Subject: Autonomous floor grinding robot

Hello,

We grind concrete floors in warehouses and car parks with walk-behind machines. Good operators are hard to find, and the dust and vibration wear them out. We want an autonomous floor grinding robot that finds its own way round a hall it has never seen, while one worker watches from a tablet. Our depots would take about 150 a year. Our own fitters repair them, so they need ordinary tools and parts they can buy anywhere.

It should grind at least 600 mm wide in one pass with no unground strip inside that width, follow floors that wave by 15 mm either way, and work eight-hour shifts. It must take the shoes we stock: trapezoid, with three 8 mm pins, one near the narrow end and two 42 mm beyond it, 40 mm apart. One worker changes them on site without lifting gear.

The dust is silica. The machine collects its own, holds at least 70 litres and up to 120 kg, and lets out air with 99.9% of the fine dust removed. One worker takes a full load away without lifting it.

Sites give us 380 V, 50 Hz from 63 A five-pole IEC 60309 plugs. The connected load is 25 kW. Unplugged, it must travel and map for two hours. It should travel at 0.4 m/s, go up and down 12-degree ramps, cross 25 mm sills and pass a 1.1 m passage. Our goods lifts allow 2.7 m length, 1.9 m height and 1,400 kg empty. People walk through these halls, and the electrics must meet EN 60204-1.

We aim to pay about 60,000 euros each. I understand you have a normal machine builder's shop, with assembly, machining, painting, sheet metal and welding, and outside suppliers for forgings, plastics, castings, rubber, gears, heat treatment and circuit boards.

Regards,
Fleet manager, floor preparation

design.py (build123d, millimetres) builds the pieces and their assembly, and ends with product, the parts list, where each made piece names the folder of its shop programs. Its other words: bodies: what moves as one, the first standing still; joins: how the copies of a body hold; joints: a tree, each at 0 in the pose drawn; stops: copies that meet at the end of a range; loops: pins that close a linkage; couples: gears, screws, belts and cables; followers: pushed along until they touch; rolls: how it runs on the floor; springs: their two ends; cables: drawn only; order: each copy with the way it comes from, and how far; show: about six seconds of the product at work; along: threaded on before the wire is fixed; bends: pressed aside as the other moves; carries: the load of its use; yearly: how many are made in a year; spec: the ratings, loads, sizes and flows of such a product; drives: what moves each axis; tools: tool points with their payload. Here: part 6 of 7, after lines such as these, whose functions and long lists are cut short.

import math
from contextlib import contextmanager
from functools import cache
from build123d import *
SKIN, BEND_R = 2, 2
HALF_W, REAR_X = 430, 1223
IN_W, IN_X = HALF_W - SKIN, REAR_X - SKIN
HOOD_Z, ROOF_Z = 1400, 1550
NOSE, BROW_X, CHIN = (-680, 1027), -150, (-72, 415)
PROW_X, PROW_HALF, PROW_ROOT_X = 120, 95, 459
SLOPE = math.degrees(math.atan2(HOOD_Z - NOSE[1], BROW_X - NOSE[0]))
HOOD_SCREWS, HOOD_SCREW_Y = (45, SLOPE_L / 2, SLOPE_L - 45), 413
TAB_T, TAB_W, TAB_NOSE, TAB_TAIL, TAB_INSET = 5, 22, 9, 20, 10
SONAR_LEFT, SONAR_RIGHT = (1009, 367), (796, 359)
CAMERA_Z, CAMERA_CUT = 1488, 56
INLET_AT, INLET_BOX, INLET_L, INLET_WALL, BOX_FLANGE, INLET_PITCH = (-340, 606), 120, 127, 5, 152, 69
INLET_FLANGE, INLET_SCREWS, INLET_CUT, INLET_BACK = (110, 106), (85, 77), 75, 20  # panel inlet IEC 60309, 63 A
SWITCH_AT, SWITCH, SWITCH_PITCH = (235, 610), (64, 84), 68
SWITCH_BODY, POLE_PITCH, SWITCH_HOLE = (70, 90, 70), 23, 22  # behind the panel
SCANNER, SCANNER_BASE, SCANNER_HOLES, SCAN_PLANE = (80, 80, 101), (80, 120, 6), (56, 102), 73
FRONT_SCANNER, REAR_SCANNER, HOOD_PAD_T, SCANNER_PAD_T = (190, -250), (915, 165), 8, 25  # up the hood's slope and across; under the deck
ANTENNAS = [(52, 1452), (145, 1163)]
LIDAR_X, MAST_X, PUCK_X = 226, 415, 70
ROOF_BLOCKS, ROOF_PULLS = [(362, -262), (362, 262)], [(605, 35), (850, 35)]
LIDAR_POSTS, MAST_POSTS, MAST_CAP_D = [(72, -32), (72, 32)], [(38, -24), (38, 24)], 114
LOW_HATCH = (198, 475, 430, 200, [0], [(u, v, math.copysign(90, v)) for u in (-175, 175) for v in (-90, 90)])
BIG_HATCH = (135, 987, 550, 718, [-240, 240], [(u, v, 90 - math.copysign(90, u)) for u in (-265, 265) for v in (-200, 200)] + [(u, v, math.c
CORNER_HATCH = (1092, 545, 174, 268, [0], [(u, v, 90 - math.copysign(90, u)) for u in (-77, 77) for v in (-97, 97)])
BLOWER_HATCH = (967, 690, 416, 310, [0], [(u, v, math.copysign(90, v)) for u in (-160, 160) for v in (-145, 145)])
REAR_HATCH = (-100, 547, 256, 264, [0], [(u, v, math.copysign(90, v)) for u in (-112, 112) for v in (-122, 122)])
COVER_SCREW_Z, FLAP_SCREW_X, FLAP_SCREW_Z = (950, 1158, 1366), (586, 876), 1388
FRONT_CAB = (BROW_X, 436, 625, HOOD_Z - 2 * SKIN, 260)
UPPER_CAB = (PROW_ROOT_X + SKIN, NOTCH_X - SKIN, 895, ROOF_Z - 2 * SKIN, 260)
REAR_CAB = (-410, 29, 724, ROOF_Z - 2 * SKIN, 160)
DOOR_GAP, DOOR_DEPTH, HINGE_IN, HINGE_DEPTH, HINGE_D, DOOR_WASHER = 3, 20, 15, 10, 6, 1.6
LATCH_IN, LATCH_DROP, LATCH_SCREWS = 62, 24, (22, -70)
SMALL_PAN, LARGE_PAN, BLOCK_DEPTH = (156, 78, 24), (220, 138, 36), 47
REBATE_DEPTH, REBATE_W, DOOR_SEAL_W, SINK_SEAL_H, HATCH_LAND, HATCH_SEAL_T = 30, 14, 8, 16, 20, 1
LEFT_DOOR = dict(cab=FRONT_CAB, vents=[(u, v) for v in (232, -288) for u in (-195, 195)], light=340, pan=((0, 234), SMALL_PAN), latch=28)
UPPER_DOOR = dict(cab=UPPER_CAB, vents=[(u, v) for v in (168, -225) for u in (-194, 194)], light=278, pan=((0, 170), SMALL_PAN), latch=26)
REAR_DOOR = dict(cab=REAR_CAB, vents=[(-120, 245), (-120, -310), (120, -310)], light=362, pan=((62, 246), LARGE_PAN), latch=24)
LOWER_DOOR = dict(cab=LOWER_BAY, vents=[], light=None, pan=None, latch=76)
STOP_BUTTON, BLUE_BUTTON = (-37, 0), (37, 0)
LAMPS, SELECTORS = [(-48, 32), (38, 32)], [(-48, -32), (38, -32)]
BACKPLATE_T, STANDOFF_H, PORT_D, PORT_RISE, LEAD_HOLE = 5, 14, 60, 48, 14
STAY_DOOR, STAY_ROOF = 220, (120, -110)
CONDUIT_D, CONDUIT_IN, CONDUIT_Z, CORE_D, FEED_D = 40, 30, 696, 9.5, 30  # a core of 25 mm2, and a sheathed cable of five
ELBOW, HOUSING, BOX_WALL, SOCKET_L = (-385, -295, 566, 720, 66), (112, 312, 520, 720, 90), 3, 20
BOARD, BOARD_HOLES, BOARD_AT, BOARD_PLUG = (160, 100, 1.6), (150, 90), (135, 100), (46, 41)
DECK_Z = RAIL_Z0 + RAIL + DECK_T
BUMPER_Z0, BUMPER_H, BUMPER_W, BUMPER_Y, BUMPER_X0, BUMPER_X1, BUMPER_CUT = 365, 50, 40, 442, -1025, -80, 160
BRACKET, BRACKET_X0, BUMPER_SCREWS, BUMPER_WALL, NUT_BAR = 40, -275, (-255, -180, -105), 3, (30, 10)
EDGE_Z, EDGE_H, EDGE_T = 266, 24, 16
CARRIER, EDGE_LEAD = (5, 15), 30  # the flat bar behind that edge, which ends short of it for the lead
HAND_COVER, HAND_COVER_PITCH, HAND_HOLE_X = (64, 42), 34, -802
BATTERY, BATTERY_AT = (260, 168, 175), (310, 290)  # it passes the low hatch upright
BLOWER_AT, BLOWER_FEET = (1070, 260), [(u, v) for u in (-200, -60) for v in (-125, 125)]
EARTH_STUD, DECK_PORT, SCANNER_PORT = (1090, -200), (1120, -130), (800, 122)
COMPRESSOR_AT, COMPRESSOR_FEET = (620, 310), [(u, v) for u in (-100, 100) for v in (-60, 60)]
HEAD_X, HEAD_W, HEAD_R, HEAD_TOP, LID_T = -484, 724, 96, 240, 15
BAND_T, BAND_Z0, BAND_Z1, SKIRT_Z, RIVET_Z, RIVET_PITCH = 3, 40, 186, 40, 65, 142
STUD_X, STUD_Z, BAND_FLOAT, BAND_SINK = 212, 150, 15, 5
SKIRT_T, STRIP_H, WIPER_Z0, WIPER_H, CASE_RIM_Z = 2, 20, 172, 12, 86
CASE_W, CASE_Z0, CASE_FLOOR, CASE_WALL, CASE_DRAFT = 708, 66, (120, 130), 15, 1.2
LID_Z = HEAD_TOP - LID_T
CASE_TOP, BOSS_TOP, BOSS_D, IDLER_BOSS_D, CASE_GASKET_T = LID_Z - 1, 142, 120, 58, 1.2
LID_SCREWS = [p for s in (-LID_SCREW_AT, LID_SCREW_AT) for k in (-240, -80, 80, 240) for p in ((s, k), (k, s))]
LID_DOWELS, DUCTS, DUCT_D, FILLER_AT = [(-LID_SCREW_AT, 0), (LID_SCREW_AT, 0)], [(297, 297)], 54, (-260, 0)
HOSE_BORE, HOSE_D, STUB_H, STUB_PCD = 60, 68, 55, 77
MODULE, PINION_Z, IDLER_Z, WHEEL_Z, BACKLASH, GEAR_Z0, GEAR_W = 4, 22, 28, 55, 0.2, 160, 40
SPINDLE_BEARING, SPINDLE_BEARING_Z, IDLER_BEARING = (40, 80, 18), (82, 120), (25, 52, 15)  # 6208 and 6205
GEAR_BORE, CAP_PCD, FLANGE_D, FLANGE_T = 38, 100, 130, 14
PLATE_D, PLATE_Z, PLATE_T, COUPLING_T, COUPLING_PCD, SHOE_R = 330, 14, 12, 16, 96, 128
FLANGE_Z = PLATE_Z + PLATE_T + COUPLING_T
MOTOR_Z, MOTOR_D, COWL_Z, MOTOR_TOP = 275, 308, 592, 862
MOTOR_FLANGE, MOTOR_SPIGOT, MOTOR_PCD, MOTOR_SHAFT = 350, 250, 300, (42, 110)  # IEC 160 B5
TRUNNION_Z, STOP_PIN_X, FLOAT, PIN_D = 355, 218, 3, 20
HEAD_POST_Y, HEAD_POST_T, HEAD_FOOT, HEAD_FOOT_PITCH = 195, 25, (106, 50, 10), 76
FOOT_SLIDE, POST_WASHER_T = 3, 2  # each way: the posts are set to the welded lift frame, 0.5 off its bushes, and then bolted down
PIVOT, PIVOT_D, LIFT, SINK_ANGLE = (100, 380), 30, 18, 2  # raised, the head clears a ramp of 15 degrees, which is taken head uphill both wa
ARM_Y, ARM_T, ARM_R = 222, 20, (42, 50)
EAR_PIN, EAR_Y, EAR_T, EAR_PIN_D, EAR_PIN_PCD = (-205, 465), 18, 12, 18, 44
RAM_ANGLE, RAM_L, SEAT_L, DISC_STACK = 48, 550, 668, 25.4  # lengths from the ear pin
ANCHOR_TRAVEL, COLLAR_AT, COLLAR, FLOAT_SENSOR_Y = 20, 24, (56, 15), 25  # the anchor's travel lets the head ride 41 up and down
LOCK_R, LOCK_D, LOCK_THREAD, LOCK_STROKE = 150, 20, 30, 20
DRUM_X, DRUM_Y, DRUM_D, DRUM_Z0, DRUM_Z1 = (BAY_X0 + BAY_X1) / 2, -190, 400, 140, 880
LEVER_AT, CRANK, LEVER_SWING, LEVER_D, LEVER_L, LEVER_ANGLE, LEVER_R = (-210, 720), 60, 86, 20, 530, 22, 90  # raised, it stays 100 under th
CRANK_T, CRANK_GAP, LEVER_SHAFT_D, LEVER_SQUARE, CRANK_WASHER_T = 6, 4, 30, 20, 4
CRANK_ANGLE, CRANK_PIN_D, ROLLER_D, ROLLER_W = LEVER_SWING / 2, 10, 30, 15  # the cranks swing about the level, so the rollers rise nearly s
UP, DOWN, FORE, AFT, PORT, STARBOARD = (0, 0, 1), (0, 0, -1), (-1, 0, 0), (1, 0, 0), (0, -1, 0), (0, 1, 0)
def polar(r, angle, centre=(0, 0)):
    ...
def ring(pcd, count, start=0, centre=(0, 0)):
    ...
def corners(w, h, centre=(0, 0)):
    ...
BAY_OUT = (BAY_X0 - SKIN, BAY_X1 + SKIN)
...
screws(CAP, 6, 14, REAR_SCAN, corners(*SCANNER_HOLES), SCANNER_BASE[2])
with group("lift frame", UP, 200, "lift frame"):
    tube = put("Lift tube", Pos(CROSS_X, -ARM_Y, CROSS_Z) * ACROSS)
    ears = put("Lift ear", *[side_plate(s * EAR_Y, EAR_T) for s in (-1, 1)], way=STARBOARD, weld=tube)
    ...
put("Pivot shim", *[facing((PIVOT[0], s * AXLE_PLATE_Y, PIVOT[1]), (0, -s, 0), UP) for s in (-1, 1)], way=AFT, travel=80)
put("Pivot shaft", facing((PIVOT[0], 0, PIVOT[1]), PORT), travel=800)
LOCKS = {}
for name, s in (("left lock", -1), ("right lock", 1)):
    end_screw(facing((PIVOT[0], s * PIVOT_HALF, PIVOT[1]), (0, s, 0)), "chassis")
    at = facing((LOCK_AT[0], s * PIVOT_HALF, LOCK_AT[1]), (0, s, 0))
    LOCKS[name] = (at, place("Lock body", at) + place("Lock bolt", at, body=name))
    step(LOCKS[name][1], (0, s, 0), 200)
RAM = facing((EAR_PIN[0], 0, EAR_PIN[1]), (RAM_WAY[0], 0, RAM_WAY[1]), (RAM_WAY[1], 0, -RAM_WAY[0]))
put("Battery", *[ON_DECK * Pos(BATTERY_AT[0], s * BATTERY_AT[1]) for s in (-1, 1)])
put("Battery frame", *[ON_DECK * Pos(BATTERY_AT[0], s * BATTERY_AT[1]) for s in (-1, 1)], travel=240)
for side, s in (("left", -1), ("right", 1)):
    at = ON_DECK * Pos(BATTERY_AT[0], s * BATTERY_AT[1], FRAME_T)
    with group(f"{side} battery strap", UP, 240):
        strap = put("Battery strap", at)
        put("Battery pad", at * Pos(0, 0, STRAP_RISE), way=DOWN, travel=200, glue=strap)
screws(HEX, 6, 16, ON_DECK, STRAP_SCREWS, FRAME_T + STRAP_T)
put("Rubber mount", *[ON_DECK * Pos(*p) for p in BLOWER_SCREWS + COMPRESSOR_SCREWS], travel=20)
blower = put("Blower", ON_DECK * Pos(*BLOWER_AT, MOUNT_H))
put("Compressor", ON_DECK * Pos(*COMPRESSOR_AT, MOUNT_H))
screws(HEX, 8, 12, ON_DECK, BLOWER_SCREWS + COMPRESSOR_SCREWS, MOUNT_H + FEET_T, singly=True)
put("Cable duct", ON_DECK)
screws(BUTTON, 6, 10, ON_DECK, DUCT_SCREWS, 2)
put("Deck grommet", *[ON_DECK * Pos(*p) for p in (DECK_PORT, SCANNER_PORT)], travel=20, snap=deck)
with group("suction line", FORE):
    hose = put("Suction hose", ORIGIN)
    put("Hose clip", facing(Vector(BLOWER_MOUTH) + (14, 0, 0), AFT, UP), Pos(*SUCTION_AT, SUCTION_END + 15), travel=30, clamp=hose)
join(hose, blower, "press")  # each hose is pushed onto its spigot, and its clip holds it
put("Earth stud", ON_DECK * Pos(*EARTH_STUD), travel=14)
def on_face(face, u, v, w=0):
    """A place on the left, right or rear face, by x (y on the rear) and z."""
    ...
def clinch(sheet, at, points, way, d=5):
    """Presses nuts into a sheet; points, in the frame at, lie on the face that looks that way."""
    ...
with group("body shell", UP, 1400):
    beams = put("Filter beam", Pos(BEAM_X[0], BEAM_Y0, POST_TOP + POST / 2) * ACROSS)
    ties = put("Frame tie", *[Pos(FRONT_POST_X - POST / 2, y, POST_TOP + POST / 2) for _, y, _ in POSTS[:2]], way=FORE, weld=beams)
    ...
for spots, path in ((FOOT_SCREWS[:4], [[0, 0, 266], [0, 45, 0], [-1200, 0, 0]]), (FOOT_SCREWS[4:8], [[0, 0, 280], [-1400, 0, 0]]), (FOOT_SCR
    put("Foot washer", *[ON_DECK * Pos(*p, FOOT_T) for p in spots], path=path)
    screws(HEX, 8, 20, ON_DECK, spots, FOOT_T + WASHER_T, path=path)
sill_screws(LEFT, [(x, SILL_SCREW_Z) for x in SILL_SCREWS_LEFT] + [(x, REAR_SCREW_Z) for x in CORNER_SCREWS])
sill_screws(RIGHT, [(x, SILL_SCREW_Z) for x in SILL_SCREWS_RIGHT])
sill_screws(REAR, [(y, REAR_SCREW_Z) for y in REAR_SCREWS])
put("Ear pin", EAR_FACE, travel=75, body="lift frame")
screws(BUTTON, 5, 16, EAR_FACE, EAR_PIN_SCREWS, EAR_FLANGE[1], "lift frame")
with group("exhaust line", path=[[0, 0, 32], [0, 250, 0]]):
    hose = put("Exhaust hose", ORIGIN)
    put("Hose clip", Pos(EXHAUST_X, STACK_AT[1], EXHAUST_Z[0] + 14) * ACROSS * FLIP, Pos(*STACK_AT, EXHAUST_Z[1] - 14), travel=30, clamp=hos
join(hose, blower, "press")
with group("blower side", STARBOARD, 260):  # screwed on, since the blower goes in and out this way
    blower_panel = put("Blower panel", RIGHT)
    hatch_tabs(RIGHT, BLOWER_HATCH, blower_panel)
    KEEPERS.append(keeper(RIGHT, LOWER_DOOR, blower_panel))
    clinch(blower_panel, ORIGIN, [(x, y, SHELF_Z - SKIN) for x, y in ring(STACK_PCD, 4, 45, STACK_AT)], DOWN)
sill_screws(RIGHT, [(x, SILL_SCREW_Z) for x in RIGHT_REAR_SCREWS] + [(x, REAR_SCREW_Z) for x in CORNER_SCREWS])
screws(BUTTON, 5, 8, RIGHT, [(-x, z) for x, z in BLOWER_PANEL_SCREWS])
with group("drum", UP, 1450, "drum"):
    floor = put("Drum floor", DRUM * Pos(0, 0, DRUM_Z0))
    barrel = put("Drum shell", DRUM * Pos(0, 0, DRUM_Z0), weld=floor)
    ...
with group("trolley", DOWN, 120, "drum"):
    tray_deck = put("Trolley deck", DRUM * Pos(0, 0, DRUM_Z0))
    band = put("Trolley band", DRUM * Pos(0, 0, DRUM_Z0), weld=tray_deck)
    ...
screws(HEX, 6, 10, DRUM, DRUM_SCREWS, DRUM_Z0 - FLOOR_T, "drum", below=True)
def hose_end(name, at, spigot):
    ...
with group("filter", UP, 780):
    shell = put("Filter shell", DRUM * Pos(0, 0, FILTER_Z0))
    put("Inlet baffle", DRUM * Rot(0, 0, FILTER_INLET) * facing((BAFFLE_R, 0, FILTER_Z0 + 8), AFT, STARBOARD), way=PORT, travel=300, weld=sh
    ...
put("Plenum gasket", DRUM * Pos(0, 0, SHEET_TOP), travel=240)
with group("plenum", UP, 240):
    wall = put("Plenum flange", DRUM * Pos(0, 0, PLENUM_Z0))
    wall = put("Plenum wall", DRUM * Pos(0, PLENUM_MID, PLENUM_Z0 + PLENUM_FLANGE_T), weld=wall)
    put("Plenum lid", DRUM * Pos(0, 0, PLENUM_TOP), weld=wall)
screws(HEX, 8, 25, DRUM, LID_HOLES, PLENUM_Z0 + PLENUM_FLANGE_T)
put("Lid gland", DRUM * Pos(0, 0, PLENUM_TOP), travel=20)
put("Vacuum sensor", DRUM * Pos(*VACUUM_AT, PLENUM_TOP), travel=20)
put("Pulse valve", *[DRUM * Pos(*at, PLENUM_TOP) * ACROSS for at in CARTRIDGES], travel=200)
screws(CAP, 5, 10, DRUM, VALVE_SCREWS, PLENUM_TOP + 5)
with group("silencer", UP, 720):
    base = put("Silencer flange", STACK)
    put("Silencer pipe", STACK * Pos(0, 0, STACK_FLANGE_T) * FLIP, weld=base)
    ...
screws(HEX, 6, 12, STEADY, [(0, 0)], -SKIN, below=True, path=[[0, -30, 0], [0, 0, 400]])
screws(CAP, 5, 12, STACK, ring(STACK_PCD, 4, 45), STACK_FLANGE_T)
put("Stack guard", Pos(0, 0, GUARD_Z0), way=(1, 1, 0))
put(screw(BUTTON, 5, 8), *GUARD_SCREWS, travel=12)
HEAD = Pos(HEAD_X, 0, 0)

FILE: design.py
with group("grinding head", FORE, 900, "head"):
    case = put("Gear case", HEAD)
    put("Idler stud", *[HEAD * Pos(*at) for at in IDLERS], travel=130, press=case)
    screws(HEX, 8, 25, HEAD, IDLERS, IDLER_FOOT_Z, below=True, path=[(0, 0, -90)])
    wheels, idlers = [], []
    for k, (at, turn) in enumerate(zip(SPINDLES, SPINDLE_TURN)):
        fixed, body = HEAD * Pos(*at), f"spindle {k + 1}"
        turning = fixed * Rot(0, 0, turn)
        put("Spindle seal", fixed * Pos(0, 0, SEAL_Z), travel=170, press=case)
        spindle = put("Spindle", turning, way=DOWN, travel=150, body=body)
        for z in SPINDLE_BEARING_Z:
            inner, outer = bearing("Spindle bearing", fixed * Pos(0, 0, z), body, "head", travel=160)
            join(inner, spindle, "press")
            if z == SPINDLE_BEARING_Z[0]:
                put("Outer spacer", fixed * Pos(0, 0, z + SPINDLE_BEARING[2]), travel=140)
                put("Inner spacer", fixed * Pos(0, 0, z + SPINDLE_BEARING[2]), travel=140, body=body)
        put("Bearing cap", fixed * Pos(0, 0, BOSS_TOP), travel=100)
        screws(CAP, 6, 20, fixed, ring(CAP_PCD, 3), BOSS_TOP + 8)
        put("Key 10", turning * Pos(GEAR_BORE / 2 - KEY_DEPTH[10][0], 0, SPINDLE_KEY_Z), way=AFT, travel=15, body=body, press=spindle)
        wheels += put("Spindle gear", turning, travel=100, body=body)
        end_screw(turning * Pos(0, 0, GEAR_Z1), body)
        with group(f"tool plate {k + 1}", DOWN, 60, body):
            tool = put("Tool plate", turning * Pos(0, 0, PLATE_Z))
            shoes = [turning * Pos(*polar(SHOE_R, a)) * Rot(0, 0, a) for a in SHOE_ANGLES]
            magnets = put("Shoe magnet", *[at * Pos(0, 0, PLATE_Z) for at in shoes], glue=tool)
            JOINS += [[shoe, magnet, "magnet"] for shoe, magnet in zip(put("Diamond shoe", *shoes, way=DOWN), magnets)]
            put("Plate coupling", turning * Pos(0, 0, PLATE_Z + PLATE_T))
            screws(CAP, 10, 30, turning, ring(COUPLING_PCD, 3, 60), FLANGE_Z, locked=True)
        screws(CAP, 10, 30, turning, ring(COUPLING_PCD, 3), PLATE_Z + PLATE_T, body, below=True, locked=True)
        joint(body, "hinge", "head", body, (HEAD_X + at[0], at[1], sum(SPINDLE_BEARING_Z) / 2), UP)
    for k, (at, turn) in enumerate(zip(IDLERS, IDLER_TURN)):
        fixed, body = HEAD * Pos(*at, GEAR_Z0), f"idler {k + 1}"
        with group(body, UP, 80, body):
            idlers += put("Idler gear", fixed * Rot(0, 0, turn))
            join(bearing("Idler bearing", fixed, "head", body, DOWN, 30)[1], idlers[-1:], "press")
            put("Idler spacer", fixed * Pos(0, 0, IDLER_BEARING[2]), body="head")
            join(bearing("Idler bearing", fixed * Pos(0, 0, GEAR_W - IDLER_BEARING[2]), "head", body, UP, 30)[1], idlers[-1:], "press")
        put("Idler washer", fixed * Pos(0, 0, GEAR_W))
        screws(HEX, 10, 20, fixed, [(0, 0)], GEAR_W + 4)
        joint(body, "hinge", "head", body, (HEAD_X + at[0], at[1], GEAR_Z0 + GEAR_W / 2), UP)
    put("Dowel", *[HEAD * Pos(*p, CASE_TOP - 14) for p in LID_DOWELS], press=case)
    put("Drain plug", *[HEAD * Pos(*p, CASE_Z0) * FLIP for p in DRAINS], travel=130)
    put("Case gasket", HEAD * Pos(0, 0, (CASE_TOP + LID_Z - CASE_GASKET_T) / 2))
    with group("case lid"):
        lid = put("Case lid", HEAD * Pos(0, 0, LID_Z))
        put("Motor ring", HEAD * Pos(0, 0, HEAD_TOP), weld=lid)
    screws(FLAT, 6, 30, HEAD, LID_SCREWS, HEAD_TOP)
    put("Oil plug", HEAD * Pos(*FILLER_AT, HEAD_TOP))
    stub = put("Hose stub", *[HEAD * Pos(x, y, HEAD_TOP) * Rot(0, 0, -45) for x, y in DUCTS])
    screws(CAP, 5, 12, HEAD, STUB_SCREWS, HEAD_TOP + 6)
    for k, at in enumerate(HEAD_POSTS):
        with group(f"head post {k + 1}"):
            foot = put("Head foot", HEAD * Pos(*at, HEAD_TOP))
            put("Head post", HEAD * facing((*at, TRUNNION_Z), PORT, AFT), way=STARBOARD, weld=foot)
    put("Post washer", *[HEAD * Pos(*p, HEAD_TOP + HEAD_FOOT[2]) for p in HEAD_FOOT_SCREWS])
    screws(HEX, 10, 25, HEAD, HEAD_FOOT_SCREWS, HEAD_TOP + HEAD_FOOT[2] + POST_WASHER_T)
    HEAD_CUFF = HEAD * Pos(*DUCTS[0], HEAD_TOP + STUB_H - CUFF_GRIP)
    hose_end("head cuff", HEAD_CUFF * Rot(0, 0, 45), stub)
    put("Motor seal", HEAD * Pos(0, 0, MOTOR_Z - SEAL_REBATE[1] / 2), travel=20)
    with group("grinding motor", UP, 240):
        grinder = place("Motor stator", HEAD) + place("Motor rotor", HEAD, body="motor rotor")
        step(grinder + place("Fan gland", HEAD * facing(FAN_GLAND, PORT)), UP)
        put("Pinion spacer", HEAD * Pos(0, 0, PINION_TOP), way=DOWN, travel=120, body="motor rotor")
        put("Key 12", HEAD * Pos(MOTOR_SHAFT[0] / 2 - KEY_DEPTH[12][0], 0, PINION_KEY_Z), way=AFT, travel=20, body="motor rotor", press=grinder[1:])
        pinion = put("Pinion", HEAD, way=DOWN, travel=90, body="motor rotor")
        put("Pinion washer", HEAD * Pos(0, 0, GEAR_Z0 - 2) * FLIP, body="motor rotor")
        screws(HEX, 16, 40, HEAD, [(0, 0)], GEAR_Z0 - 2 - PINION_WASHER_T, "motor rotor", below=True, locked=True)
    screws(HEX, 16, 40, HEAD, ring(MOTOR_PCD, 4, 45), MOTOR_Z + 15, singly=True, locked=True)
    with group("shroud", DOWN, 200, "shroud"):
        shroud = put("Shroud", HEAD * Pos(0, 0, BAND_Z0))
        put("Skirt", HEAD, way=DOWN)
        put("Skirt strip", HEAD * Pos(0, 0, RIVET_Z - STRIP_H / 2), travel=140)
        put("Rivet", *[HEAD * facing(p, way) for way, points in on_four_sides(BAND_RIVETS, HEAD_W / 2) for p in points], travel=12)
        put("Shroud wiper", HEAD * Pos(0, 0, WIPER_Z0), glue=shroud)
    studs = put("Shroud stud", *[HEAD * facing((x, s * STUD_FACE, STUD_Z), (0, s, 0)) for s in (-1, 1) for x in (-STUD_X, STUD_X)], travel=30)
swap_pins = []
for x, y in HEAD_POSTS:
    at = facing((HEAD_X + x, math.copysign(ARM_Y + ARM_T + 0.2, y), TRUNNION_Z), (0, y, 0), UP)
    swap_pins += put("Swap pin", at, travel=70, body="head")
    put("Linch pin", at * Pos(0, 0, -SWAP_GRIP - 3.5), way=AFT, travel=45, body="head", clamp=swap_pins[-1:])

# ---------------------------------------------------------------- backplates
GEAR_AT = {}
for name, gear, (at, box, cab, size, _) in zip(("Mains", "Drive", "Control", "Supply"), (MAINS_GEAR, DRIVE_GEAR, CONTROL_GEAR, SUPPLY_GEAR), CABINETS):
    face = at * Pos(0, size[2], STANDOFF_H + BACKPLATE_T - cab[4] - SKIN)
    with group(f"{name.lower()} panel", way_of(at), cab[4] + 80):
        panel = put(f"{name} backplate", face)
        if gear is CONTROL_GEAR:
            put("Board standoff", *[face * Pos(*p, -BACKPLATE_T) for p in corners(*BOARD_HOLES, BOARD_AT)], way=DOWN, travel=16, press=panel)
            GEAR_AT["Signal board-1"] = face * Pos(*BOARD_AT, 12 - BACKPLATE_T)
            put("Signal board", GEAR_AT["Signal board-1"])
            screws(BUTTON, 3, 6, GEAR_AT["Signal board-1"], corners(*BOARD_HOLES), BOARD[2])
        for device, spot in gear[0]:
            seat = face * Pos(*spot) * Rot(0, 0, 180 * (device in ("Computer", "Fuse block")))
            GEAR_AT[put(device, seat, travel=80)[0]] = seat
            screws(CAP, 5, 8, face, shifted(unit_screws(device), *spot), 3)
        for v, modules in gear[1]:
            track = put("Mounting rail", face * Pos(0, v))
            screws(BUTTON, 5, 6, face, ring(RAIL_SCREW, 2, 0, (0, v)), 1)
            for device, u in modules:
                GEAR_AT[put(device, face * Pos(u, v), snap=track)[0]] = face * Pos(u, v)
    screws(CAP, 6, 12, face, corners(size[0] - 30, size[1] - 30))

# ---------------------------------------------------------------- doors
DOORS, DOOR_STAYS, DOOR_BOND = {}, {}, (90, -60)
DOOR_LIST = [("Left door", LEFT, LEFT_DOOR, 119, ["Vent-3"] + left_panel), ("Upper door", RIGHT, UPPER_DOOR, 106, ["Vent-5"] + right_panel),
             ("Rear door", REAR, REAR_DOOR, 112, ["Rear door-1", "Antenna-1"]), ("Lower door", RIGHT, LOWER_DOOR, 121, ["Lower door-1"] + right_panel)]
for (name, face, door, swing, meeting), stop in zip(DOOR_LIST, KEEPERS):
    at, (w, h), body = on_face(face, *cab_centre(door["cab"])), door_size(door), name.lower()
    put("Door washer", at * facing((w / 2 - HINGE_IN, -h / 2 - DOOR_GAP, -HINGE_DEPTH), STARBOARD), travel=10)
    with group(body, way_of(at), 100, body):
        leaf = put(name, at)
        DOOR_STAYS[body] = at * facing((w / 2 - STAY_DOOR, h / 2 - 16, -SKIN - TAB_TAIL), STARBOARD, UP)
        put("Tab", DOOR_STAYS[body], way=FORE, weld=leaf)
        if door["pan"]:
            put("Bonding stud", at * Pos(w / 2 - DOOR_BOND[0], DOOR_BOND[1], -SKIN) * FLIP, weld=leaf)
            small, recess = door["pan"][1] is SMALL_PAN, at * Pos(*door["pan"][0], -door["pan"][1][2])
            put("Small pan" if small else "Large pan", recess * Pos(0, 0, -SKIN) * FLIP, weld=leaf)
            for kind, spots in (("Stop button", [STOP_BUTTON]), ("Drum button" if face is LEFT else "Reset button", [BLUE_BUTTON])) if small else (("Pilot lamp", LAMPS), ("Selector", SELECTORS)):
                operators = put(kind, *[recess * Pos(*p) for p in spots], travel=90)
                put("Button nut", *[recess * Pos(*p, -SKIN) * FLIP for p in spots], travel=40)
                for p, operator in zip(spots, operators):
                    put("Contact block", recess * Pos(*p), way=DOWN, press=[operator])
            put("Light bar", at * Pos(0, door["light"]), snap=leaf)
        clinch(leaf, at * Pos(*latch_at(door)), [(0, s, -SKIN) for s in LATCH_SCREWS], DOWN, 4)
        for u, v in door["vents"]:
            put("Filter fan" if v < 0 else "Vent", at * Pos(u, v), snap=leaf)
        put("Door bush", *[at * facing((w / 2 - HINGE_IN, s * h / 2, -HINGE_DEPTH), (0, s, 0)) for s in (-1, 1)], travel=10, press=leaf)
    lock = at * Pos(*latch_at(door))
    cam = place("Latch cam", lock, body=f"{body} latch")
    step(place("Latch body", lock, body=body) + cam, way_of(at), 40, turn={"at": list(lock.position), "axis": list(way_of(at)), "angle": 90})
    screws(BUTTON, 4, 8, lock, [(0, s) for s in LATCH_SCREWS], 4, body)
    DOORS[body] = at
    joint(body, "hinge", "chassis", body, (at * Pos(w / 2 - HINGE_IN, 0, -HINGE_DEPTH)).position, UP, range=[0, swing], after={f"{body} latch": 90}, holds_by=cam + stop)
    joint(f"{body} latch", "hinge", body, f"{body} latch", lock.position, way_of(at), range=[0, 90], holds_by=cam + stop)
    STOPS += [{"joint": body, "at": 0, "between": leaf + stop}, {"joint": body, "at": swing, "between": meeting}]  # a stay wire, among the cables, ends the swing just before these meet
for name, spot, top, box in (("Left hinge rod", LEFT_HINGE, FRONT_CAB[3], left_box), ("Right hinge rod", RIGHT_HINGE, UPPER_CAB[3], upper_box), ("Rear hinge rod", REAR_HINGE, REAR_CAB[3], rear_box)):
    put(name, Pos(*spot, top + SKIN), travel=1260, rests=box)

# ---------------------------------------------------------------- sensors and fittings on the shell
put("Prow camera", facing((PROW_X, 0, CAMERA_Z), FORE), snap=["Prow-1"])
put("Cheek grommet", on_face(LEFT, *CAMERA_LEAD), travel=10, snap=left_panel)
put("Sonar", on_face(LEFT, *SONAR_LEFT), snap=corner_panel)
put("Sonar", on_face(RIGHT, *SONAR_RIGHT), snap=blower_panel)
put("Antenna", *[on_face(REAR, *p) for p in ANTENNAS], snap=rear_panel)
with group("inlet box", AFT):
    inlet_box = put("Inlet box", Pos(REAR_X, *INLET_AT), way=AFT)
    put("Inlet flange", on_face(REAR, *INLET_AT), way=DOWN, weld=inlet_box)
    cover = put("Inlet cover", on_face(REAR, *INLET_AT, INLET_L - SKIN), weld=inlet_box)
    INLET_BOND = on_face(REAR, *INLET_AT, INLET_L - SKIN) * Pos(-30, -28) * FLIP
    put("Bonding stud", INLET_BOND, travel=150, weld=cover)
screws(BUTTON, 4, 8, on_face(REAR, *INLET_AT), BOX_FLANGE_SCREWS, SKIN)
INLET = facing((REAR_X + INLET_L / 2, INLET_AT[0] + INLET_BOX / 2, INLET_AT[1]), STARBOARD, AFT)
put("Mains inlet", INLET)
screws(BUTTON, 5, 12, INLET, corners(*INLET_SCREWS), 6)
put("Switch plate", SWITCH_FACE)
screws(BUTTON, 5, 25, SWITCH_FACE, SWITCH_SCREWS, SWITCH_PLATE_T)
put("Switch knob", SWITCH_FACE, body="main switch", press=main_switch[1:])
joint("main switch", "hinge", "chassis", "main switch", (REAR_X - 15, *SWITCH_AT), AFT, range=[0, 90], holds_by=main_switch)
for y in (-HALF_W, IN_W):  # both look to the left of their cheek
    mount = facing((CHEEK_MID[0], y, CHEEK_MID[1]), PORT, AFT)
    step(place("Camera mount", mount) + place("Cheek camera", mount * Pos(-26, -52, 36)), PORT)
    screws(BUTTON, 5, 8, mount, MOUNT_HOLES, -SKIN, below=True)


# ---------------------------------------------------------------- covers
def pulls(sheet, at, heights):
    clinch(sheet, at, [(*p, -SKIN) for p in pull_screws(heights)], DOWN, 4)
    put("Pull", *[at * Pos(0, v) for v in heights])
    screws(BUTTON, 4, 8, at, pull_screws(heights), 3)


for name, face, spec in (("Low hatch", LEFT, LOW_HATCH), ("Low hatch", RIGHT, LOW_HATCH), ("Big hatch", RIGHT, BIG_HATCH), ("Corner hatch", LEFT, CORNER_HATCH), ("Blower hatch", RIGHT, BLOWER_HATCH), ("Rear hatch", REAR, REAR_HATCH)):
    at = on_face(face, *spec[:2], HATCH_SEAL_T * (spec is BIG_HATCH))
    with group(f"{name.lower()} {len(AT.get(name, [])) + 1}", way_of(at), 30, **({"path": [[10, 0, 0], [0, 30, 0], [200, 0, 0]]} if face is REAR else {})):
        cover = put(name, at)
        if spec is BIG_HATCH:
            HATCH_BOND = at * Pos(0, 40 - spec[3] / 2, -SKIN) * FLIP
            put("Bonding stud", HATCH_BOND, weld=cover)
        pulls(cover, at, spec[4])
    screws(BUTTON, 5, 8, at, [s[:2] for s in spec[5]])
with group("bay cover", PORT):
    with group("filter flap", body="filter flap"):
        flap = put("Filter flap", on_face(LEFT, DRUM_X, FLAP_Z))
        for x in FLAP_SCREW_X:
            leaves = place("Fixed leaf", on_face(LEFT, x, HOOD_Z), body="chassis") + place("Moving leaf", on_face(LEFT, x, HOOD_Z))
            step(leaves, STARBOARD)
            join(leaves[1:], flap, "weld")
        pulls(flap, on_face(LEFT, DRUM_X, FLAP_Z), [5])
    put("Bay cover", LEFT)
    screws(BUTTON, 4, 8, LEFT, FLAP_SCREWS)
joint("filter flap", "hinge", "chassis", "filter flap", (DRUM_X, -HALF_W, HOOD_Z), AFT, range=[0, FLAP_SWING], holds_by=leaves)  # it opens on the pulse valves
screws(BUTTON, 5, 8, LEFT, COVER_SCREWS)
with group("hood", path=[[0, 0, 18], [-700, 0, 0]]):
    hood = put("Hood", ORIGIN)
    (x, z), (down_x, down_z) = on_slope(FRONT_SCANNER[0], SKIN + HOOD_PAD_T), polar(1, SLOPE - 90)
    FRONT_SCAN = facing((x, FRONT_SCANNER[1], z), (down_x, 0, down_z), (down_z, 0, -down_x))
    put("Hood pad", FRONT_SCAN, weld=hood)
    put("Safety scanner", FRONT_SCAN)
    screws(CAP, 6, 12, FRONT_SCAN, corners(*SCANNER_HOLES), SCANNER_BASE[2])
    put("Radar puck", Pos(PUCK_X, 0, HOOD_Z))
    screws(BUTTON, 5, 12, ORIGIN, PUCK_SCREWS, HOOD_Z - SKIN, below=True)
screws(BUTTON, 5, 8, facing((NOSE[0], 0, NOSE[1]), (polar(1, SLOPE + 90)[0], 0, polar(1, SLOPE + 90)[1]), (polar(1, SLOPE)[0], 0, polar(1, SLOPE)[1])), [(s, y) for s in HOOD_SCREWS for y in (-HOOD_SCREW_Y, HOOD_SCREW_Y)])
screws(BUTTON, 5, 8, ORIGIN, HOOD_TOP_SCREWS, HOOD_Z)
ROOF = Pos(0, 0, ROOF_Z)
with group("roof"):
    roof = put("Roof", ROOF)
    put("Tab", *[ROOF * Pos(*p, -SKIN) * Rot(0, 0, 180) for p in SEAM_TABS], way=DOWN, weld=roof)
    clinch(roof, ROOF, [(*p, -SKIN) for p in BASE_SCREWS], DOWN)
    for name, sensor, x, base, feet, legs, height in (("Lidar", "Lidar", LIDAR_X, LIDAR_BASE, LIDAR_SCREWS, LIDAR_POSTS, LIDAR_H), ("Mast", "Small lidar", MAST_X, MAST_BASE, MAST_SCREWS, MAST_POSTS, MAST_H)):
        at = ROOF * Pos(x, 0, ROOF_PLATE_T)
        put(f"{name} base", ROOF * Pos(x, 0))
        screws(BUTTON, 5, 16, at, base_screws(base))
        put(sensor, at)
        put(f"{name} post", *[at * Pos(*p) for p in legs])
        screws(BUTTON, 5, 25, at, feet + legs, -ROOF_PLATE_T - SKIN, below=True)
        put(f"{name} cap", at * Pos(0, 0, height))
        screws(FLAT, 5, 20, at, legs, height + CAP_T)
    put("Roof aerial", *[ROOF * Pos(*p) for p in ROOF_BLOCKS], snap=roof)
screws(BUTTON, 5, 8, ROOF, ROOF_SCREWS[:4])
with group("roof hatch"):
    cover = put("Roof hatch", ROOF)
    put("Roof pull", *[ROOF * Pos(*p) for p in ROOF_PULLS], snap=cover)
screws(BUTTON, 5, 8, ROOF, ROOF_SCREWS[4:])

# ---------------------------------------------------------------- bumper and safety edges
BUMPER_Z, NOSE_HALF = BUMPER_Z0 + BUMPER_H / 2, BUMPER_MID - BUMPER_CHAMFER

with group("bumper", FORE, 400):
    front_at = Pos(BUMPER_FRONT, NOSE_HALF, BUMPER_Z) * Rot(0, 0, -90)
    front = put("Bumper front", front_at)
    CORNERS = {s: Pos(0, 0, BUMPER_Z) * turn * Pos(BUMPER_FRONT, -NOSE_HALF) * Rot(0, 0, -45) for s, turn in ((-1, ORIGIN), (1, FLIP))}
    knees = put("Bumper corner", *CORNERS.values(), weld=front)
    flanks = [put(name, Pos(BUMPER_KNEE, s * BUMPER_MID, BUMPER_Z), weld=[knee]) for name, s, knee in zip(("Bumper left", "Bumper right"), (-1, 1), knees)]
    for s, flank in zip((-1, 1), flanks):
        put("Nut bar", Pos(0, s * BUMPER_MID, BUMPER_Z0 + BUMPER_WALL + NUT_BAR[1] / 2), way=AFT, travel=200, weld=flank)
    carrier = put("Edge carrier", Pos(0, 0, BUMPER_Z0 - CARRIER[1]), way=DOWN, weld=front + knees + flanks[0] + flanks[1])
    put("Bumper sonar", facing((BUMPER_X0, 0, BUMPER_Z), FORE, PORT), snap=front)
    for s, knee, flank in zip((-1, 1), knees, flanks):
        put("Bumper sonar", CORNERS[s] * facing((CORNER_SONAR, -BUMPER_W / 2, 0), PORT, AFT), snap=[knee])
        put("Bumper grommet", facing((BUMPER_LEAD_X, s * (BUMPER_Y - BUMPER_W), BUMPER_Z), (0, -s, 0)), travel=10, snap=flank)
        put("Bumper plug", facing((BUMPER_X1, s * BUMPER_MID, BUMPER_Z), AFT, STARBOARD), press=flank)
    for at in [facing((BUMPER_X0 + BUMPER_W, 0, BUMPER_Z), AFT, STARBOARD)] + [facing((HAND_HOLE_X, s * (BUMPER_Y - BUMPER_W), BUMPER_Z), (0, -s, 0), AFT) for s in (-1, 1)]:
        put("Bumper cover", at, travel=20)
        screws(BUTTON, 3, 6, at, HAND_COVER_SCREWS, SKIN)
    put("Front safety edge", Pos(0, 0, BUMPER_Z0 - CARRIER[1]), way=DOWN, glue=carrier)
screws(CAP, 6, 50, ORIGIN, [(x, s * BUMPER_MID) for x in BUMPER_SCREWS for s in (-1, 1)], BUMPER_Z0 - BRACKET, below=True)
put("Rear safety edge", Pos(0, 0, EDGE_Z), way=AFT, travel=300)
for face, spots in ((LEFT, EDGE_SCREWS), (RIGHT, [-x for x in EDGE_SCREWS]), (REAR, REAR_EDGE_SCREWS)):
    screws(BUTTON, 5, 16, face, [(u, EDGE_SCREW_Z) for u in spots], EDGE_T - 10)


# ================================================================ motion
def ram_length(lift):
    """From the anchor's pin to the ears' pin, with the head raised by that angle."""
    arm = (EAR_PIN[0] - PIVOT[0], EAR_PIN[1] - PIVOT[1])
    return math.dist(RAM_TOP, polar(math.hypot(*arm), math.degrees(math.atan2(arm[1], arm[0])) - lift, PIVOT))


SINK_STROKE, STROKE = (round(RAM_L - ram_length(a), 1) for a in (-SINK_ANGLE, LIFT))
RAISED = {"anchor slide": 0, "lift actuator": STROKE}
joint("head lift", "hinge", "chassis", "lift frame", (PIVOT[0], 0, PIVOT[1]), STARBOARD, range=[-SINK_ANGLE, LIFT], after={"anchor slide": 0})
joint("anchor slide", "slide", "chassis", "anchor", (RAM * Pos(0, 0, SEAT_L)).position, way_of(RAM), range=[0, ANCHOR_TRAVEL], after={"lift actuator": 0}, holds_by="load")
joint("actuator swing", "hinge", "anchor", "actuator", (RAM_TOP[0], 0, RAM_TOP[1]), STARBOARD)
joint("lift actuator", "slide", "actuator", "actuator rod", (RAM * Pos(0, 0, 300)).position, way_of(RAM), range=[SINK_STROKE, STROKE], after={"anchor slide": 0})
for name, (at, parts) in LOCKS.items():
    joint(name, "slide", "chassis", name, at.position, way_of(at, DOWN), range=[0, LOCK_STROKE], after=RAISED, holds_by=parts)
joint("head float", "hinge", "lift frame", "head", (HEAD_X, 0, TRUNNION_Z), STARBOARD, range=[-FLOAT, FLOAT], after=RAISED, holds_by="load")
joint("shroud float", "slide", "head", "shroud", (HEAD_X, 0, STUD_Z), UP, range=[-BAND_SINK, BAND_FLOAT], after=RAISED, holds_by="load")
joint("grinding motor", "hinge", "head", "motor rotor", (HEAD_X, 0, MOTOR_Z + 30), UP)
joint("drum lever", "hinge", "chassis", "lever", (DRUM_X, *LEVER_AT), FORE, range=[0, LEVER_SWING])
for at, body in zip(pin_seats, ("front roller", "rear roller")):
    joint(body, "hinge", "lever", body, (at * Pos(0, 0, CRANK_T + ROLLER_W / 2)).position, AFT)
joint("drum lift", "slide", "chassis", "drum", (DRUM_X, DRUM_Y, DRUM_Z1), UP, range=[-DROP, 0], comes_out=True)  # at the bottom its fingers leave the keepers, and it rolls out to the left
STOPS += [{"joint": "anchor slide", "at": 0, "between": buffer + spring_seat}]
STOPS += [{"joint": "head float", "at": a, "between": [swap_pins[2], arms[0]]} for a in (-FLOAT, FLOAT)]
STOPS += [{"joint": "shroud float", "at": a, "between": shroud + studs[:1]} for a in (-BAND_SINK, BAND_FLOAT)]
for k in (0, 2):
    COUPLES += [{"follows": f"idler {k + 1}", "drive": "grinding motor", "ratio": -PINION_Z / IDLER_Z, "between": [idlers[k]] + pinion},
                {"follows": f"idler {k + 2}", "drive": f"idler {k + 1}", "ratio": -1, "between": [idlers[k + 1], idlers[k]]}]
COUPLES += [{"follows": f"spindle {k + 1}", "drive": f"idler {k + 1}", "ratio": -IDLER_Z / WHEEL_Z, "between": [wheels[k], idlers[k]]} for k in range(4)]
DRIVES += [{"joint": "grinding motor", "by": grinder, "rated": 121, "peak": 180, "speed": 8760},
           {"joint": "lift actuator", "by": actuator, "rated": 15000, "peak": 15000, "speed": 5, "brake": True},  # its screw locks itself, in place of a brake
           {"joint": "drum lever", "by": lever_motor, "rated": 120, "peak": 120, "speed": 6, "brake": True}]  # its worm locks itself, in place of a brake


# ================================================================ wiring and hoses
# 380 V, 57 A at most from the inlet, by five cores of 25 mm2 in conduit (77 A) to the main switch in its housing, and by 5 x 25 mm2 to the leakage breaker (63 A) and the mains terminals.
#   From these: feeder 4 x 16 mm2, breaker 50 A, two contactors in series, line filter, inverter (38 A), grinding motor (4 x 10 mm2); breaker 2 A, phase relay and the motor's fan (0.3 A);
#   starter 1, blower (5 A); starter 2, compressor (3 A); breaker 16 A, power supply (14 A). No 24 V lead lands on these terminals: each cabinet has a strip of its own for them.
#   Inlet box, deck, shell, cabinet doors and the drive cabinet's hatch each have an earth lead and a stud; motors and units are earthed through their cables.
# 48 V, 62 A from the power supply and 100 A from two batteries in series, through the lockable isolator and the battery contactor (25 mm2) to the fuse block.
#   That contactor's coil lies in series with a selector and the main switch's auxiliary contact, so the padlocked main switch cuts both sources. From the fuse block:
#   servo drivers (40 A each, 100 A peak), which feed the servos and their brakes and read their encoders; actuator driver (10 A), which feeds the actuator (6 A)
#   and the lever motor (1 A) and reads their potentiometer, torque sensor and limit switches; converter.
# 24 V, 20 A from the converter, through fused terminals: computer with its PoE (4 A), router, signal board (2 A), safety relay with its sensors (1 A), float, level and vacuum sensors, fans.
#   The control cabinet's strip uses 66 of its 102 ways.
# The computer feeds and reads both lidars and three cameras by PoE (33 W, five ports; the router has a sixth), and commands the drivers by CAN, the board and the inverter by RS485.
# The signal board reads the drum button, both selectors, the phase relay, the float, level and vacuum sensors and the safety relay's state (8 of 9 inputs). Its 8 outputs switch
#   three pulse valves, two starters, two lamps, and the three light bars together. The phase relay's contact also lies in series with the starters' coils.
#   The 24 V for valves and starters leave the board on J2.1, pass a contact of the safety relay and come back on J2.7.
# The grinding motor runs only with the head down, the level switch free and the plenum between 1.5 and 12 kPa of vacuum: less is an open drum, a lost hose or a stopped blower,
#   more a choked filter or hose.
# The drum lever moves only while the blower is off and the drum button is held at its middle position, the other way at each press; both its channels go to the safety relay, which
#   otherwise takes the torque off the lever motor. The legs pass the bay's edges at 31 mm/s at most, and a rise of 20 N m over the running torque (70 N there) stops and backs them off.
# The stop buttons, both safety edges and the supply cable's pull switch go to the safety relay. It drops both contactors, cuts the 24 V of both starters and the pulse valves (through
#   the control and supply cabinets' strips) and takes the torque off all drivers; the brakes then close. Only the reset button arms it again; held, it lets the robot creep off a pressed edge.
# Both scanners, the tilt sensor, the radar and the five sonars go to the safety relay too. It allows 0.47 m/s only forward and while the fields are clear (it stops in 110).
#   The front scanner's plane is wider than the bumper, 680 high over it, 330 high at 500 ahead, and on the floor at 970. Otherwise, and always in reverse or turning on the spot, the
#   drivers' safe limit is 0.08 m/s at the bumper, which stops in 6, within the edges' travel. The rear scanner's field, 214 over the floor, reaches 500 behind the inlet box over the whole
#   width (the earthing strap shades 46 of it at the box, less than a leg); anything in it stops reversing and turning.
# Beyond 5 degrees nose down the tilt sensor bars forward travel, so ramps are taken head uphill, and down in reverse. Running onto one, the robot stands by 7 degrees, where the casters
#   stay down to 1.7 m/s2 with the head raised and the drum empty; a protective stop gives 1.0.
CABLES = []
POWER, SIGNAL, SHIELDED, EARTH, RED = "black rubber", "#8c8c8c plastic", "#e07818 plastic", "#9ac020 plastic", "#c02020 plastic"


def cable(d, finish, *way, bow=()):
    """A cable through corners that are rounded; a body's name among them holds for the corners after it. bow: the body, point and direction of each place that it passes before."""
    body, stations = "chassis", []
    for item in way:
        body = item if isinstance(item, str) else body
        stations += [] if isinstance(item, str) else [(body, Vector(item))]
    legs = [b[1] - a[1] for a, b in zip(stations, stations[1:])]
    through = [(b, Vector(p), Vector(w)) for b, p, w in bow] + [(stations[0][0], stations[0][1], legs[0])]
    for before, (body, corner), a, b in zip(stations, stations[1:-1], legs, legs[1:]):
        turn, a, b, r = math.radians(a.get_angle(b)), a.normalized(), b.normalized(), 3.3 * d
        if turn > 0.02:
            crest = [(body, corner + (b - a).normalized() * r * (1 / math.cos(turn / 2) - 1), a + b)] if turn > 0.9 and body == before[0] else []
            through += [(before[0], corner - a * r * math.tan(turn / 2), a), *crest, (body, corner + b * r * math.tan(turn / 2), b)]
    through.append((*stations[-1], legs[-1]))
    CABLES.append({"d": d, "finish": finish, "through": [[b, [round(v, 1) for v in p], [round(v, 3) for v in w.normalized()]] for b, p, w in through]})


def at_points(at, *points):
    return [(at * Pos(*p)).position for p in points]


def plug(copy, k, u=0, lead=40):
    """From a unit's plug k (-1, 0, 1) outward."""
    _, w, h, depth = UNITS[copy.split("-")[0]][:4]
    return at_points(GEAR_AT[copy], *[(k * w / 3.4 + u, 9 - h / 2 - out, depth - 15) for out in (0, lead)])


def term(copy, side, u=0, lead=30):
    """From a module's top (1) or bottom (-1) terminal outward."""
    _, _, h, depth = MODULES[copy.split("-")[0]][:4]
    return at_points(GEAR_AT[copy], *[(u, side * (h / 2 + out), 0.55 * depth) for out in (0, lead)])


def socket(k, side, u=0):
    """From the signal board's plug k on its top (1) or bottom (-1) edge outward."""
    return at_points(GEAR_AT["Signal board-1"], *[(k * BOARD_PLUG[0] + u, side * BOARD_PLUG[1], z) for z in (BOARD[2], 70)])


def link(d, finish, start, end, *between):
    cable(d, finish, *start, *between, *end[::-1])


def port(cabinet, k, u=0, v=0, inside=70, outside=50):
    """Out of a cabinet through its grommet k."""
    at, _, cab, _, ports = CABINETS[cabinet]
    a, b = port_places(cab, ports)[k]
    return at_points(at, (a + u, b + v, inside - cab[4]), (a + u, b + v, -outside - cab[4]))


def floor_port(k, x=0, y=0, below=50):
    """Out of the rear cabinet through its floor."""
    return [(REAR_X - REAR_CAB[4] / 2 - 20 + x, cab_centre(REAR_CAB)[0] + REAR_PORTS[k] + y, REAR_CAB[2] + z) for z in (60, -below)]


def along_deck(y, z=DECK_Z + 12, x0=430, x1=1025):
    """Forward behind the drum bay."""
    return [(x1, y, z), (x0, y, z)]


def down_to(points, z):
    return [*points, (*tuple(points[-1])[:2], z)]


MAINS, DRIVE, CONTROL = range(3)
LOW, CORES = DECK_Z + 14, ("#7a4a20 plastic", POWER, SIGNAL)

MAINS_BLOCK, MAINS_EARTH, MAINS_STRIP, SUPPLY_STRIP, CONTROL_STRIP = "Terminals-1", "Earth terminal-1", "Signal terminals-1", "Signal terminals-2", "Control terminals-1"

# Supply
SWITCH_TOP, SWITCH_FOOT, SHEATH_Z = SWITCH_AT[1] + SWITCH_BODY[1] / 2, SWITCH_AT[1] - SWITCH_BODY[1] / 2, HOUSING[3] - 10
FEED_END, INLET_END = Vector(FEED_GLAND[0], *tuple(at_points(FEED_PORT, (0, 0, 30))[0])[1:]), at_points(INLET, (0, 0, -INLET_BACK))[0]
cable(FEED_D, POWER, (*FEED_GLAND, SHEATH_Z), (*FEED_GLAND, FEED_END.Z), FEED_END)
link(5, SIGNAL, [(*AUX_GLAND, z) for z in (SWITCH_TOP, FEED_END.Z - 16)], term(SUPPLY_STRIP, -1, 15), FEED_END + (-23, 150, -16), FEED_END + (-23, -30, -16))
BUNDLE = sorted(ring(1.72 * CORE_D, 5, 270), key=lambda p: round(p[1], 3))
for k, (colour, (a, b), pole) in enumerate(zip(CORES + ("#2050c0 plastic", EARTH), BUNDLE, SWITCH_POLES)):  # from the inlet to the switch, on to the gland, and in the cabinet
    x, y, inlet_y = CONDUIT_X + a, SWITCH_AT[0] + pole, INLET_AT[0] - 4 + b
    cable(CORE_D, colour, INLET_END + (b, 0, -a), (INLET_END.X + b, inlet_y, INLET_END.Z - a), (x, inlet_y, INLET_END.Z - a), (x, inlet_y, CONDUIT_Z + b), (x, y, CONDUIT_Z + b), (x, y, SWITCH_TOP))
    cable(CORE_D, colour, (x, y, SWITCH_FOOT), (x, y, SWITCH_FOOT - 34), *[(FEED_GLAND[0] + a, FEED_GLAND[1] + b, z) for z in (SWITCH_FOOT - 34, SHEATH_Z)])
    if k < 4:  # the neutral too passes the leakage breaker
        top = term("Leakage breaker-1", 1, 18 * k - 45, 34)
        link(CORE_D, colour, [FEED_END + (a, 0, b), (FEED_END.X + a, top[0].Y, FEED_END.Z + b), (1185, top[0].Y, top[1].Z)], top)
        link(CORE_D, colour, term("Leakage breaker-1", -1, 18 * k - 45), term(MAINS_BLOCK, 1, 18 * k - 45))
    else:
        link(CORE_D, colour, [FEED_END + (a, 0, b), FEED_END + (a, -120, b)], term(MAINS_BLOCK, -1, -22, 85))
bond = at_points(INLET_BOND, (0, 0, 14), (0, 0, 48))
link(6, EARTH, bond, [(bond[1].X, INLET_END.Y, bond[1].Z)])
for copy, u in (("Phase relay-1", -45), ("Motor starter-1", -20), ("Motor starter-2", 5)):  # its contact, and their coils
    link(4, SIGNAL, term(copy, -1, -7 if u < -30 else 14, 44), term(SUPPLY_STRIP, 1, u, 44))
link(6, POWER, term("Control breaker-1", -1, -2), term("Phase relay-1", -1, 4))
for copy, u in (("Control breaker-1", 22), ("Motor starter-1", 31), ("Motor starter-2", 40), ("Supply breaker-1", 49)):
    link(6, POWER, term(MAINS_BLOCK, 1, u), top := term(copy, 1), (1190, -270 + u, 1100), (1190, top[1].Y, top[1].Z))
link(6, EARTH, term(MAINS_BLOCK, -1, 45), [(*EARTH_STUD, DECK_Z + 14), (*EARTH_STUD, 500)], *floor_port(1, -10, -15))
link(6, EARTH, term(MAINS_BLOCK, -1, -45, 25), at_points(BONDS[0], (0, 0, 14), (0, 0, 100)))
link(4, EARTH, at_points(BONDS[1], (0, 0, 14), (0, 0, 42)), at_points(HATCH_BOND, (0, 0, 14), (0, 0, 30)))
link(22, POWER, term(MAINS_BLOCK, -1, 10, 60), term("Breaker-1", -1, 0, 112), *down_to(floor_port(0)[:1], LOW), (1175, -150, LOW), (1175, 76, LOW), (420, 76, LOW), (290, -72, LOW), (143, -72, LOW), (143, -72, 673))
link(7, EARTH, term("Breaker-1", -1, 0, 50)[1:], term(MAINS_EARTH, -1, 0, 65))  # the feeder's earth core, and on to the filter and the inverter
link(7, EARTH, term(MAINS_EARTH, 1, -5, 70), plug("Line filter-1", 0, 0, 45))
link(7, EARTH, plug("Line filter-1", 0, 9, 85), plug("Inverter-1", 1, -26, 50))
link(11, POWER, term("Supply breaker-1", -1, 0, 45), plug("Power supply-1", -1, 0, 50), (1170, -70, 1040), (1170, -140, 900), *down_to(floor_port(1, 8, 12), LOW), *along_deck(94, LOW, 440, 1045), (345, 100, LOW), *port(DRIVE, 0, -12, 12, 124, 68)[::-1])
link(11, POWER, term("Motor starter-1", -1, 0, 45), [(900, BLOWER_AT[1] - 45, 630), (900, 120, 630)], (1165, -135, 1040), *floor_port(1, 14, -4, 60), (1040, 70, 640))
link(9, POWER, term("Motor starter-2", -1, 0, 45), [(COMPRESSOR_AT[0] + 122, COMPRESSOR_AT[1], 632), (790, COMPRESSOR_AT[1], 632)], (1165, -100, 1040), *floor_port(1, -4, 16, 40), (1040, 55, 690), (790, 90, 690))

# Grinding motor; its cables pass close by the lift's pivot, where they bend least
for k, colour in enumerate(CORES):
    u = 17 * (k - 1)
    link(6, colour, term("Breaker-1", 1, u, 45), term("Contactor-1", 1, u, 30))
    link(6, colour, term("Contactor-1", -1, u), term("Contactor-2", -1, u))
    link(6, colour, term("Contactor-2", 1, u), plug("Line filter-1", -1, u * 0.4, 45))
    link(6, colour, plug("Line filter-1", 1, u * 0.4, 65), plug("Inverter-1", 1, u, 35))
link(9, POWER, plug("Inverter-1", 0, 16, 45), plug("Braking resistor-1", 0, 0, 55), (250, -330, 915))
box = Vector(BOX_ENTRY) + (HEAD_X, 0, -10)
cable(18, POWER, *plug("Inverter-1", -1)[:1], *port(MAINS, 0, 8, 0, 160, 100), (62, -68, 560), (62, -68, 330), "head", (-29, -68, 315), (-120, -68, 300), (-190, -68, 300), (-310, -172, 322), (-600, -172, 322), (box.X, -130, 278), (box.X, box.Y, 278), box)
cable(8, POWER, *term("Control breaker-1", -1, -18, 45), (1165, -210, 1040), *down_to(floor_port(1, -14, 2), LOW + 30), *along_deck(66, LOW + 30, 430, 1040), (290, -46, LOW + 30), (130, -46, LOW), (70, -46, LOW),
      "head", (-20, -46, 323), (-110, -46, 310), (-200, -46, 315), (-310, -160, 345), (-590, -165, 345), (-690, -130, 310), (-690, -40, 310), (-690, -40, BOX_ENTRY[2]))
cable(8, POWER, "head", (HEAD_X - 160, -35, 490), (HEAD_X - 160, -35, 678))

# Batteries and 48 V
POLES = {(a, s): [(BATTERY_AT[0] + a * POLE_X, s * BATTERY_AT[1], DECK_Z + BATTERY[2] + z) for z in (12, 90)] for a in (-1, 1) for s in (-1, 1)}
link(12, RED, POLES[-1, -1], POLES[-1, 1], (205, -180, 587), (205, 180, 587))
STUDS = [at_points(ISOLATOR, (*p, -ISOLATOR_DEPTH), (*p, -ISOLATOR_DEPTH - out)) for p, out in zip(ISOLATOR_STUDS, (61, 127))]
link(12, POWER, POLES[1, -1], term("Battery contactor-1", -1, -14, 45), (380, 75, 587), *port(DRIVE, 0, -8, -12, 70, 90)[::-1])
link(12, RED, POLES[1, 1], STUDS[0], (405, 75, 587), *port(DRIVE, 0, 8, 2, 178, 90)[::-1])
link(12, RED, down_to(STUDS[1], 750), term("Battery contactor-1", -1, 14, 50))
for s, colour in ((-1, POWER), (1, RED)):
    link(9, colour, plug("Power supply-1", 0, 12 * s, 35), term("Battery contactor-1", 1, 12 * s - 6, 32))
    link(9, colour, term("Battery contactor-1", 1, 16 + 6 * s, 40), plug("Fuse block-1", -1, 4 * s, 45))
for copy, u in (("Servo driver-1", -4), ("Servo driver-2", 4)):  # two cores in each
    link(13, POWER, plug("Fuse block-1", 0, u, 62), plug(copy, -1, 0, 105))
for copy, u in (("Converter-1", -4), ("Actuator driver-1", 4)):
    link(7, POWER, plug("Fuse block-1", 1, u, 40), term(copy, 1, -28, 45))
link(4, SIGNAL, term("Converter-1", -1, -25), at_points(INTAKE, (0, 0, -44), (0, 0, -70)))
for copy, side, s in (("Servo driver-1", "left", -1), ("Servo driver-2", "right", 1)):
    for (x, y, z), d, colour, k in zip(SERVO_SOCKETS, (13, 7), (SHIELDED, "#30a050 plastic"), (0, 1)):
        tip = at_points(SERVO_AT[side], (x, y, z), (x + 75 + 25 * k, y, z))
        start = plug(copy, k, 0, 60)
        link(d, colour, start, tip, (start[1].X, 330, 930), *port(DRIVE, 1, 12 * s, 10 - 22 * k, 160, 68), (tip[1].X, 100 if s > 0 else -40, 590 - 20 * k))
cable(8, POWER, *term("Actuator driver-1", -1, 0, 50), *port(DRIVE, 2, -12, 8, 50, 50), (-35, 70, 600), "actuator", *at_points(RAM, (85, 20, RAM_L - 325), (85, 20, RAM_L - 267)))
link(8, POWER, term("Actuator driver-1", -1, 20, 60), [(BAY_OUT[1] + 37, LEVER_AT[0], z) for z in (LEVER_AT[1] - 202, LOW + 25)], *down_to(port(DRIVE, 0, 14, -14, 40, 110), LOW + 25), *along_deck(44, LOW + 25, 440, 1035)[::-1], (1035, -100, LOW + 25))

# 24 V, buses and the stop circuit between the cabinets
for k, (d, start, end) in enumerate(((7, "Converter-1", "Fused terminals-1"), (7, "Actuator driver-1", CONTROL_STRIP), (11, "Safety relay-1", CONTROL_STRIP), (5, "Battery contactor-1", CONTROL_STRIP))):  # the relay's has 25 cores
    link(d, SIGNAL, term(start, -1, (12, -8, -10, 25)[k], 60), term(end, -1, (-20, -66, -50, -80)[k], 40), *port(DRIVE, 0, (-10, -3, 7, 16)[k], 18, 50, 40), (470, 52, 800 + 8 * k), (800, 48, 820 + 8 * k),
         *port(CONTROL, 0, (-10, -3, 7, 16)[k], 10, 41, 60)[::-1])
for copy, u in (("Servo driver-1", -15), ("Servo driver-2", 15)):
    link(5, SIGNAL, term("Actuator driver-1", 1, u), plug(copy, 1, 9, 25))
    link(5, SIGNAL, term("Safety relay-1", 1, u), plug(copy, 0, 10, 25))
link(5, SIGNAL, term("Safety relay-1", 1, 0, 25), term("Actuator driver-1", 1, 28, 35))
link(5, SIGNAL, plug("Tilt sensor-1", 0, 0, 30), term("Safety relay-1", -1, 38))
link(9, SIGNAL, term("Safety relay-1", -1, 8, 40), term(MAINS_STRIP, -1, 20, 40), *port(DRIVE, 2, 12, 12, 70, 36), (-20, 125, 745), (-20, -110, 745), (300, -110, 745), *port(MAINS, 2, 0, 12, 45, 45)[::-1])
for end, u in ((term("Contactor-1", 1, 24, 45), -45), (term("Contactor-2", 1, -24, 45), -30), (plug("Inverter-1", 0, -16, 25), -15)):
    link(5, SIGNAL, term(MAINS_STRIP, 1, u, 75), end)
link(7, SIGNAL, term(MAINS_STRIP, -1, 40), term(CONTROL_STRIP, -1, -34), *port(MAINS, 2, 14, -6, 45, 45), (440, -100, 780), (470, 50, 790), (800, 44, 805), *port(CONTROL, 0, -10, -4, 41, 70)[::-1])
link(9, SIGNAL, term(SUPPLY_STRIP, -1, 30), term(CONTROL_STRIP, -1, -20, 40), *floor_port(2, 0, 0, 45), (1035, 60, 700), *port(CONTROL, 0, 4, -4, 41, 80)[::-1])
link(7, SIGNAL, term("Fused terminals-1", 1, 6, 47), term(CONTROL_STRIP, 1, 84, 26))
link(6, SIGNAL, term(CONTROL_STRIP, 1, -84), plug("Computer-1", 1, 18, 30), (905, 290, 1200), (905, 290, 1400))
link(6, SIGNAL, term(CONTROL_STRIP, -1, 84, 40), term("Router-1", -1, 0))
link(5, SIGNAL, term("Router-1", 1, -16), plug("Computer-1", -1, -20, 30), (715, 290, 1260), (715, 290, 1400))
for k in (-1, 0, 1):
    link(6, SIGNAL, term(CONTROL_STRIP, 1, 12 * k + 60), socket(k, -1), (690 - 30 * k, 260, 1215))

# Doors: each button, lamp and fan has its lead, which twists along the hinge
for body, door, copy, earth in (("left door", LEFT_DOOR, MAINS_STRIP, term(MAINS_EARTH, 1, 6, 20)), ("upper door", UPPER_DOOR, CONTROL_STRIP, term(CONTROL_STRIP, 1, -5, 20)),
                                ("rear door", REAR_DOOR, SUPPLY_STRIP, term(MAINS_BLOCK, -1, 32) + [(1150, -200, 930)])):
    (a, b), size = door["pan"]
    leads = [(a + u, b + v + 20, 8 - size[2] - BLOCK_DEPTH, 17) for u, v in ([STOP_BUTTON, BLUE_BUTTON] if size is SMALL_PAN else LAMPS + SELECTORS)]
    leads += [(0, door["light"] - 4.8, -10, -20)] + [(u, v + 45.8, -30, 20) for u, v in door["vents"] if v < 0]
    for k, (u, v, w, rise) in enumerate(leads):
        edge = door_size(door)[0] / 2 - 34
        way = at_points(DOORS[body], (u, v, w), (u, v + rise, w), (edge, v + rise, -50 if v > 0 else w), (edge, 60 * (v > 0) - 10, -40))
        link(4, SIGNAL, [body, *way, "chassis"], term(copy, 1, (36 if door is UPPER_DOOR else 50) - 6 * k, 20), *at_points(DOORS[body], (edge - 50, -50, -90)))
    stud = (door_size(door)[0] / 2 - DOOR_BOND[0], DOOR_BOND[1])
    link(4, EARTH, [body, *at_points(DOORS[body], (*stud, -16), (*stud, -40), (stud[0] + 50, stud[1] - 20, -40)), "chassis"], earth, *at_points(DOORS[body], (stud[0], -110, -80)))
for (body, tab), anchor in zip(DOOR_STAYS.items(), STAYS):  # the stay wires hang slack while the doors are shut
    start, end = at_points(tab, (0, 0, -TAB_T), (0, 0, -15)), at_points(anchor, (0, 0, 0), (0, 0, 10))
    link(2, "stainless steel", [body, *start, (start[1] + end[1] * 3) / 4 - Vector(0, 0, 110), "chassis"], end)

# Sensors
TOP = ROOF_Z - SKIN - PORT_RISE - 2


def to_top(d, start, end, k, grommet=1):
    """Under the roof and into the control cabinet."""
    entry = port(CONTROL, grommet, 8 * (k % 4) - 12, 8 * (k // 4) - 8, 70, 40 + 7 * (k % 4))
    link(d, SIGNAL, start, end, *entry[::-1])


for k, start in enumerate(([(x, 0, z) for z in (ROOF_Z - 10, TOP)] for x in (LIDAR_X, MAST_X))):
    to_top(7, start, plug("Computer-1", -1, 10 * k - 5), k)
to_top(6, [(PROW_X + x, 0, CAMERA_Z) for x in (40, 70)] + [(260, 60, CAMERA_Z)], plug("Computer-1", 0, -18), 2)
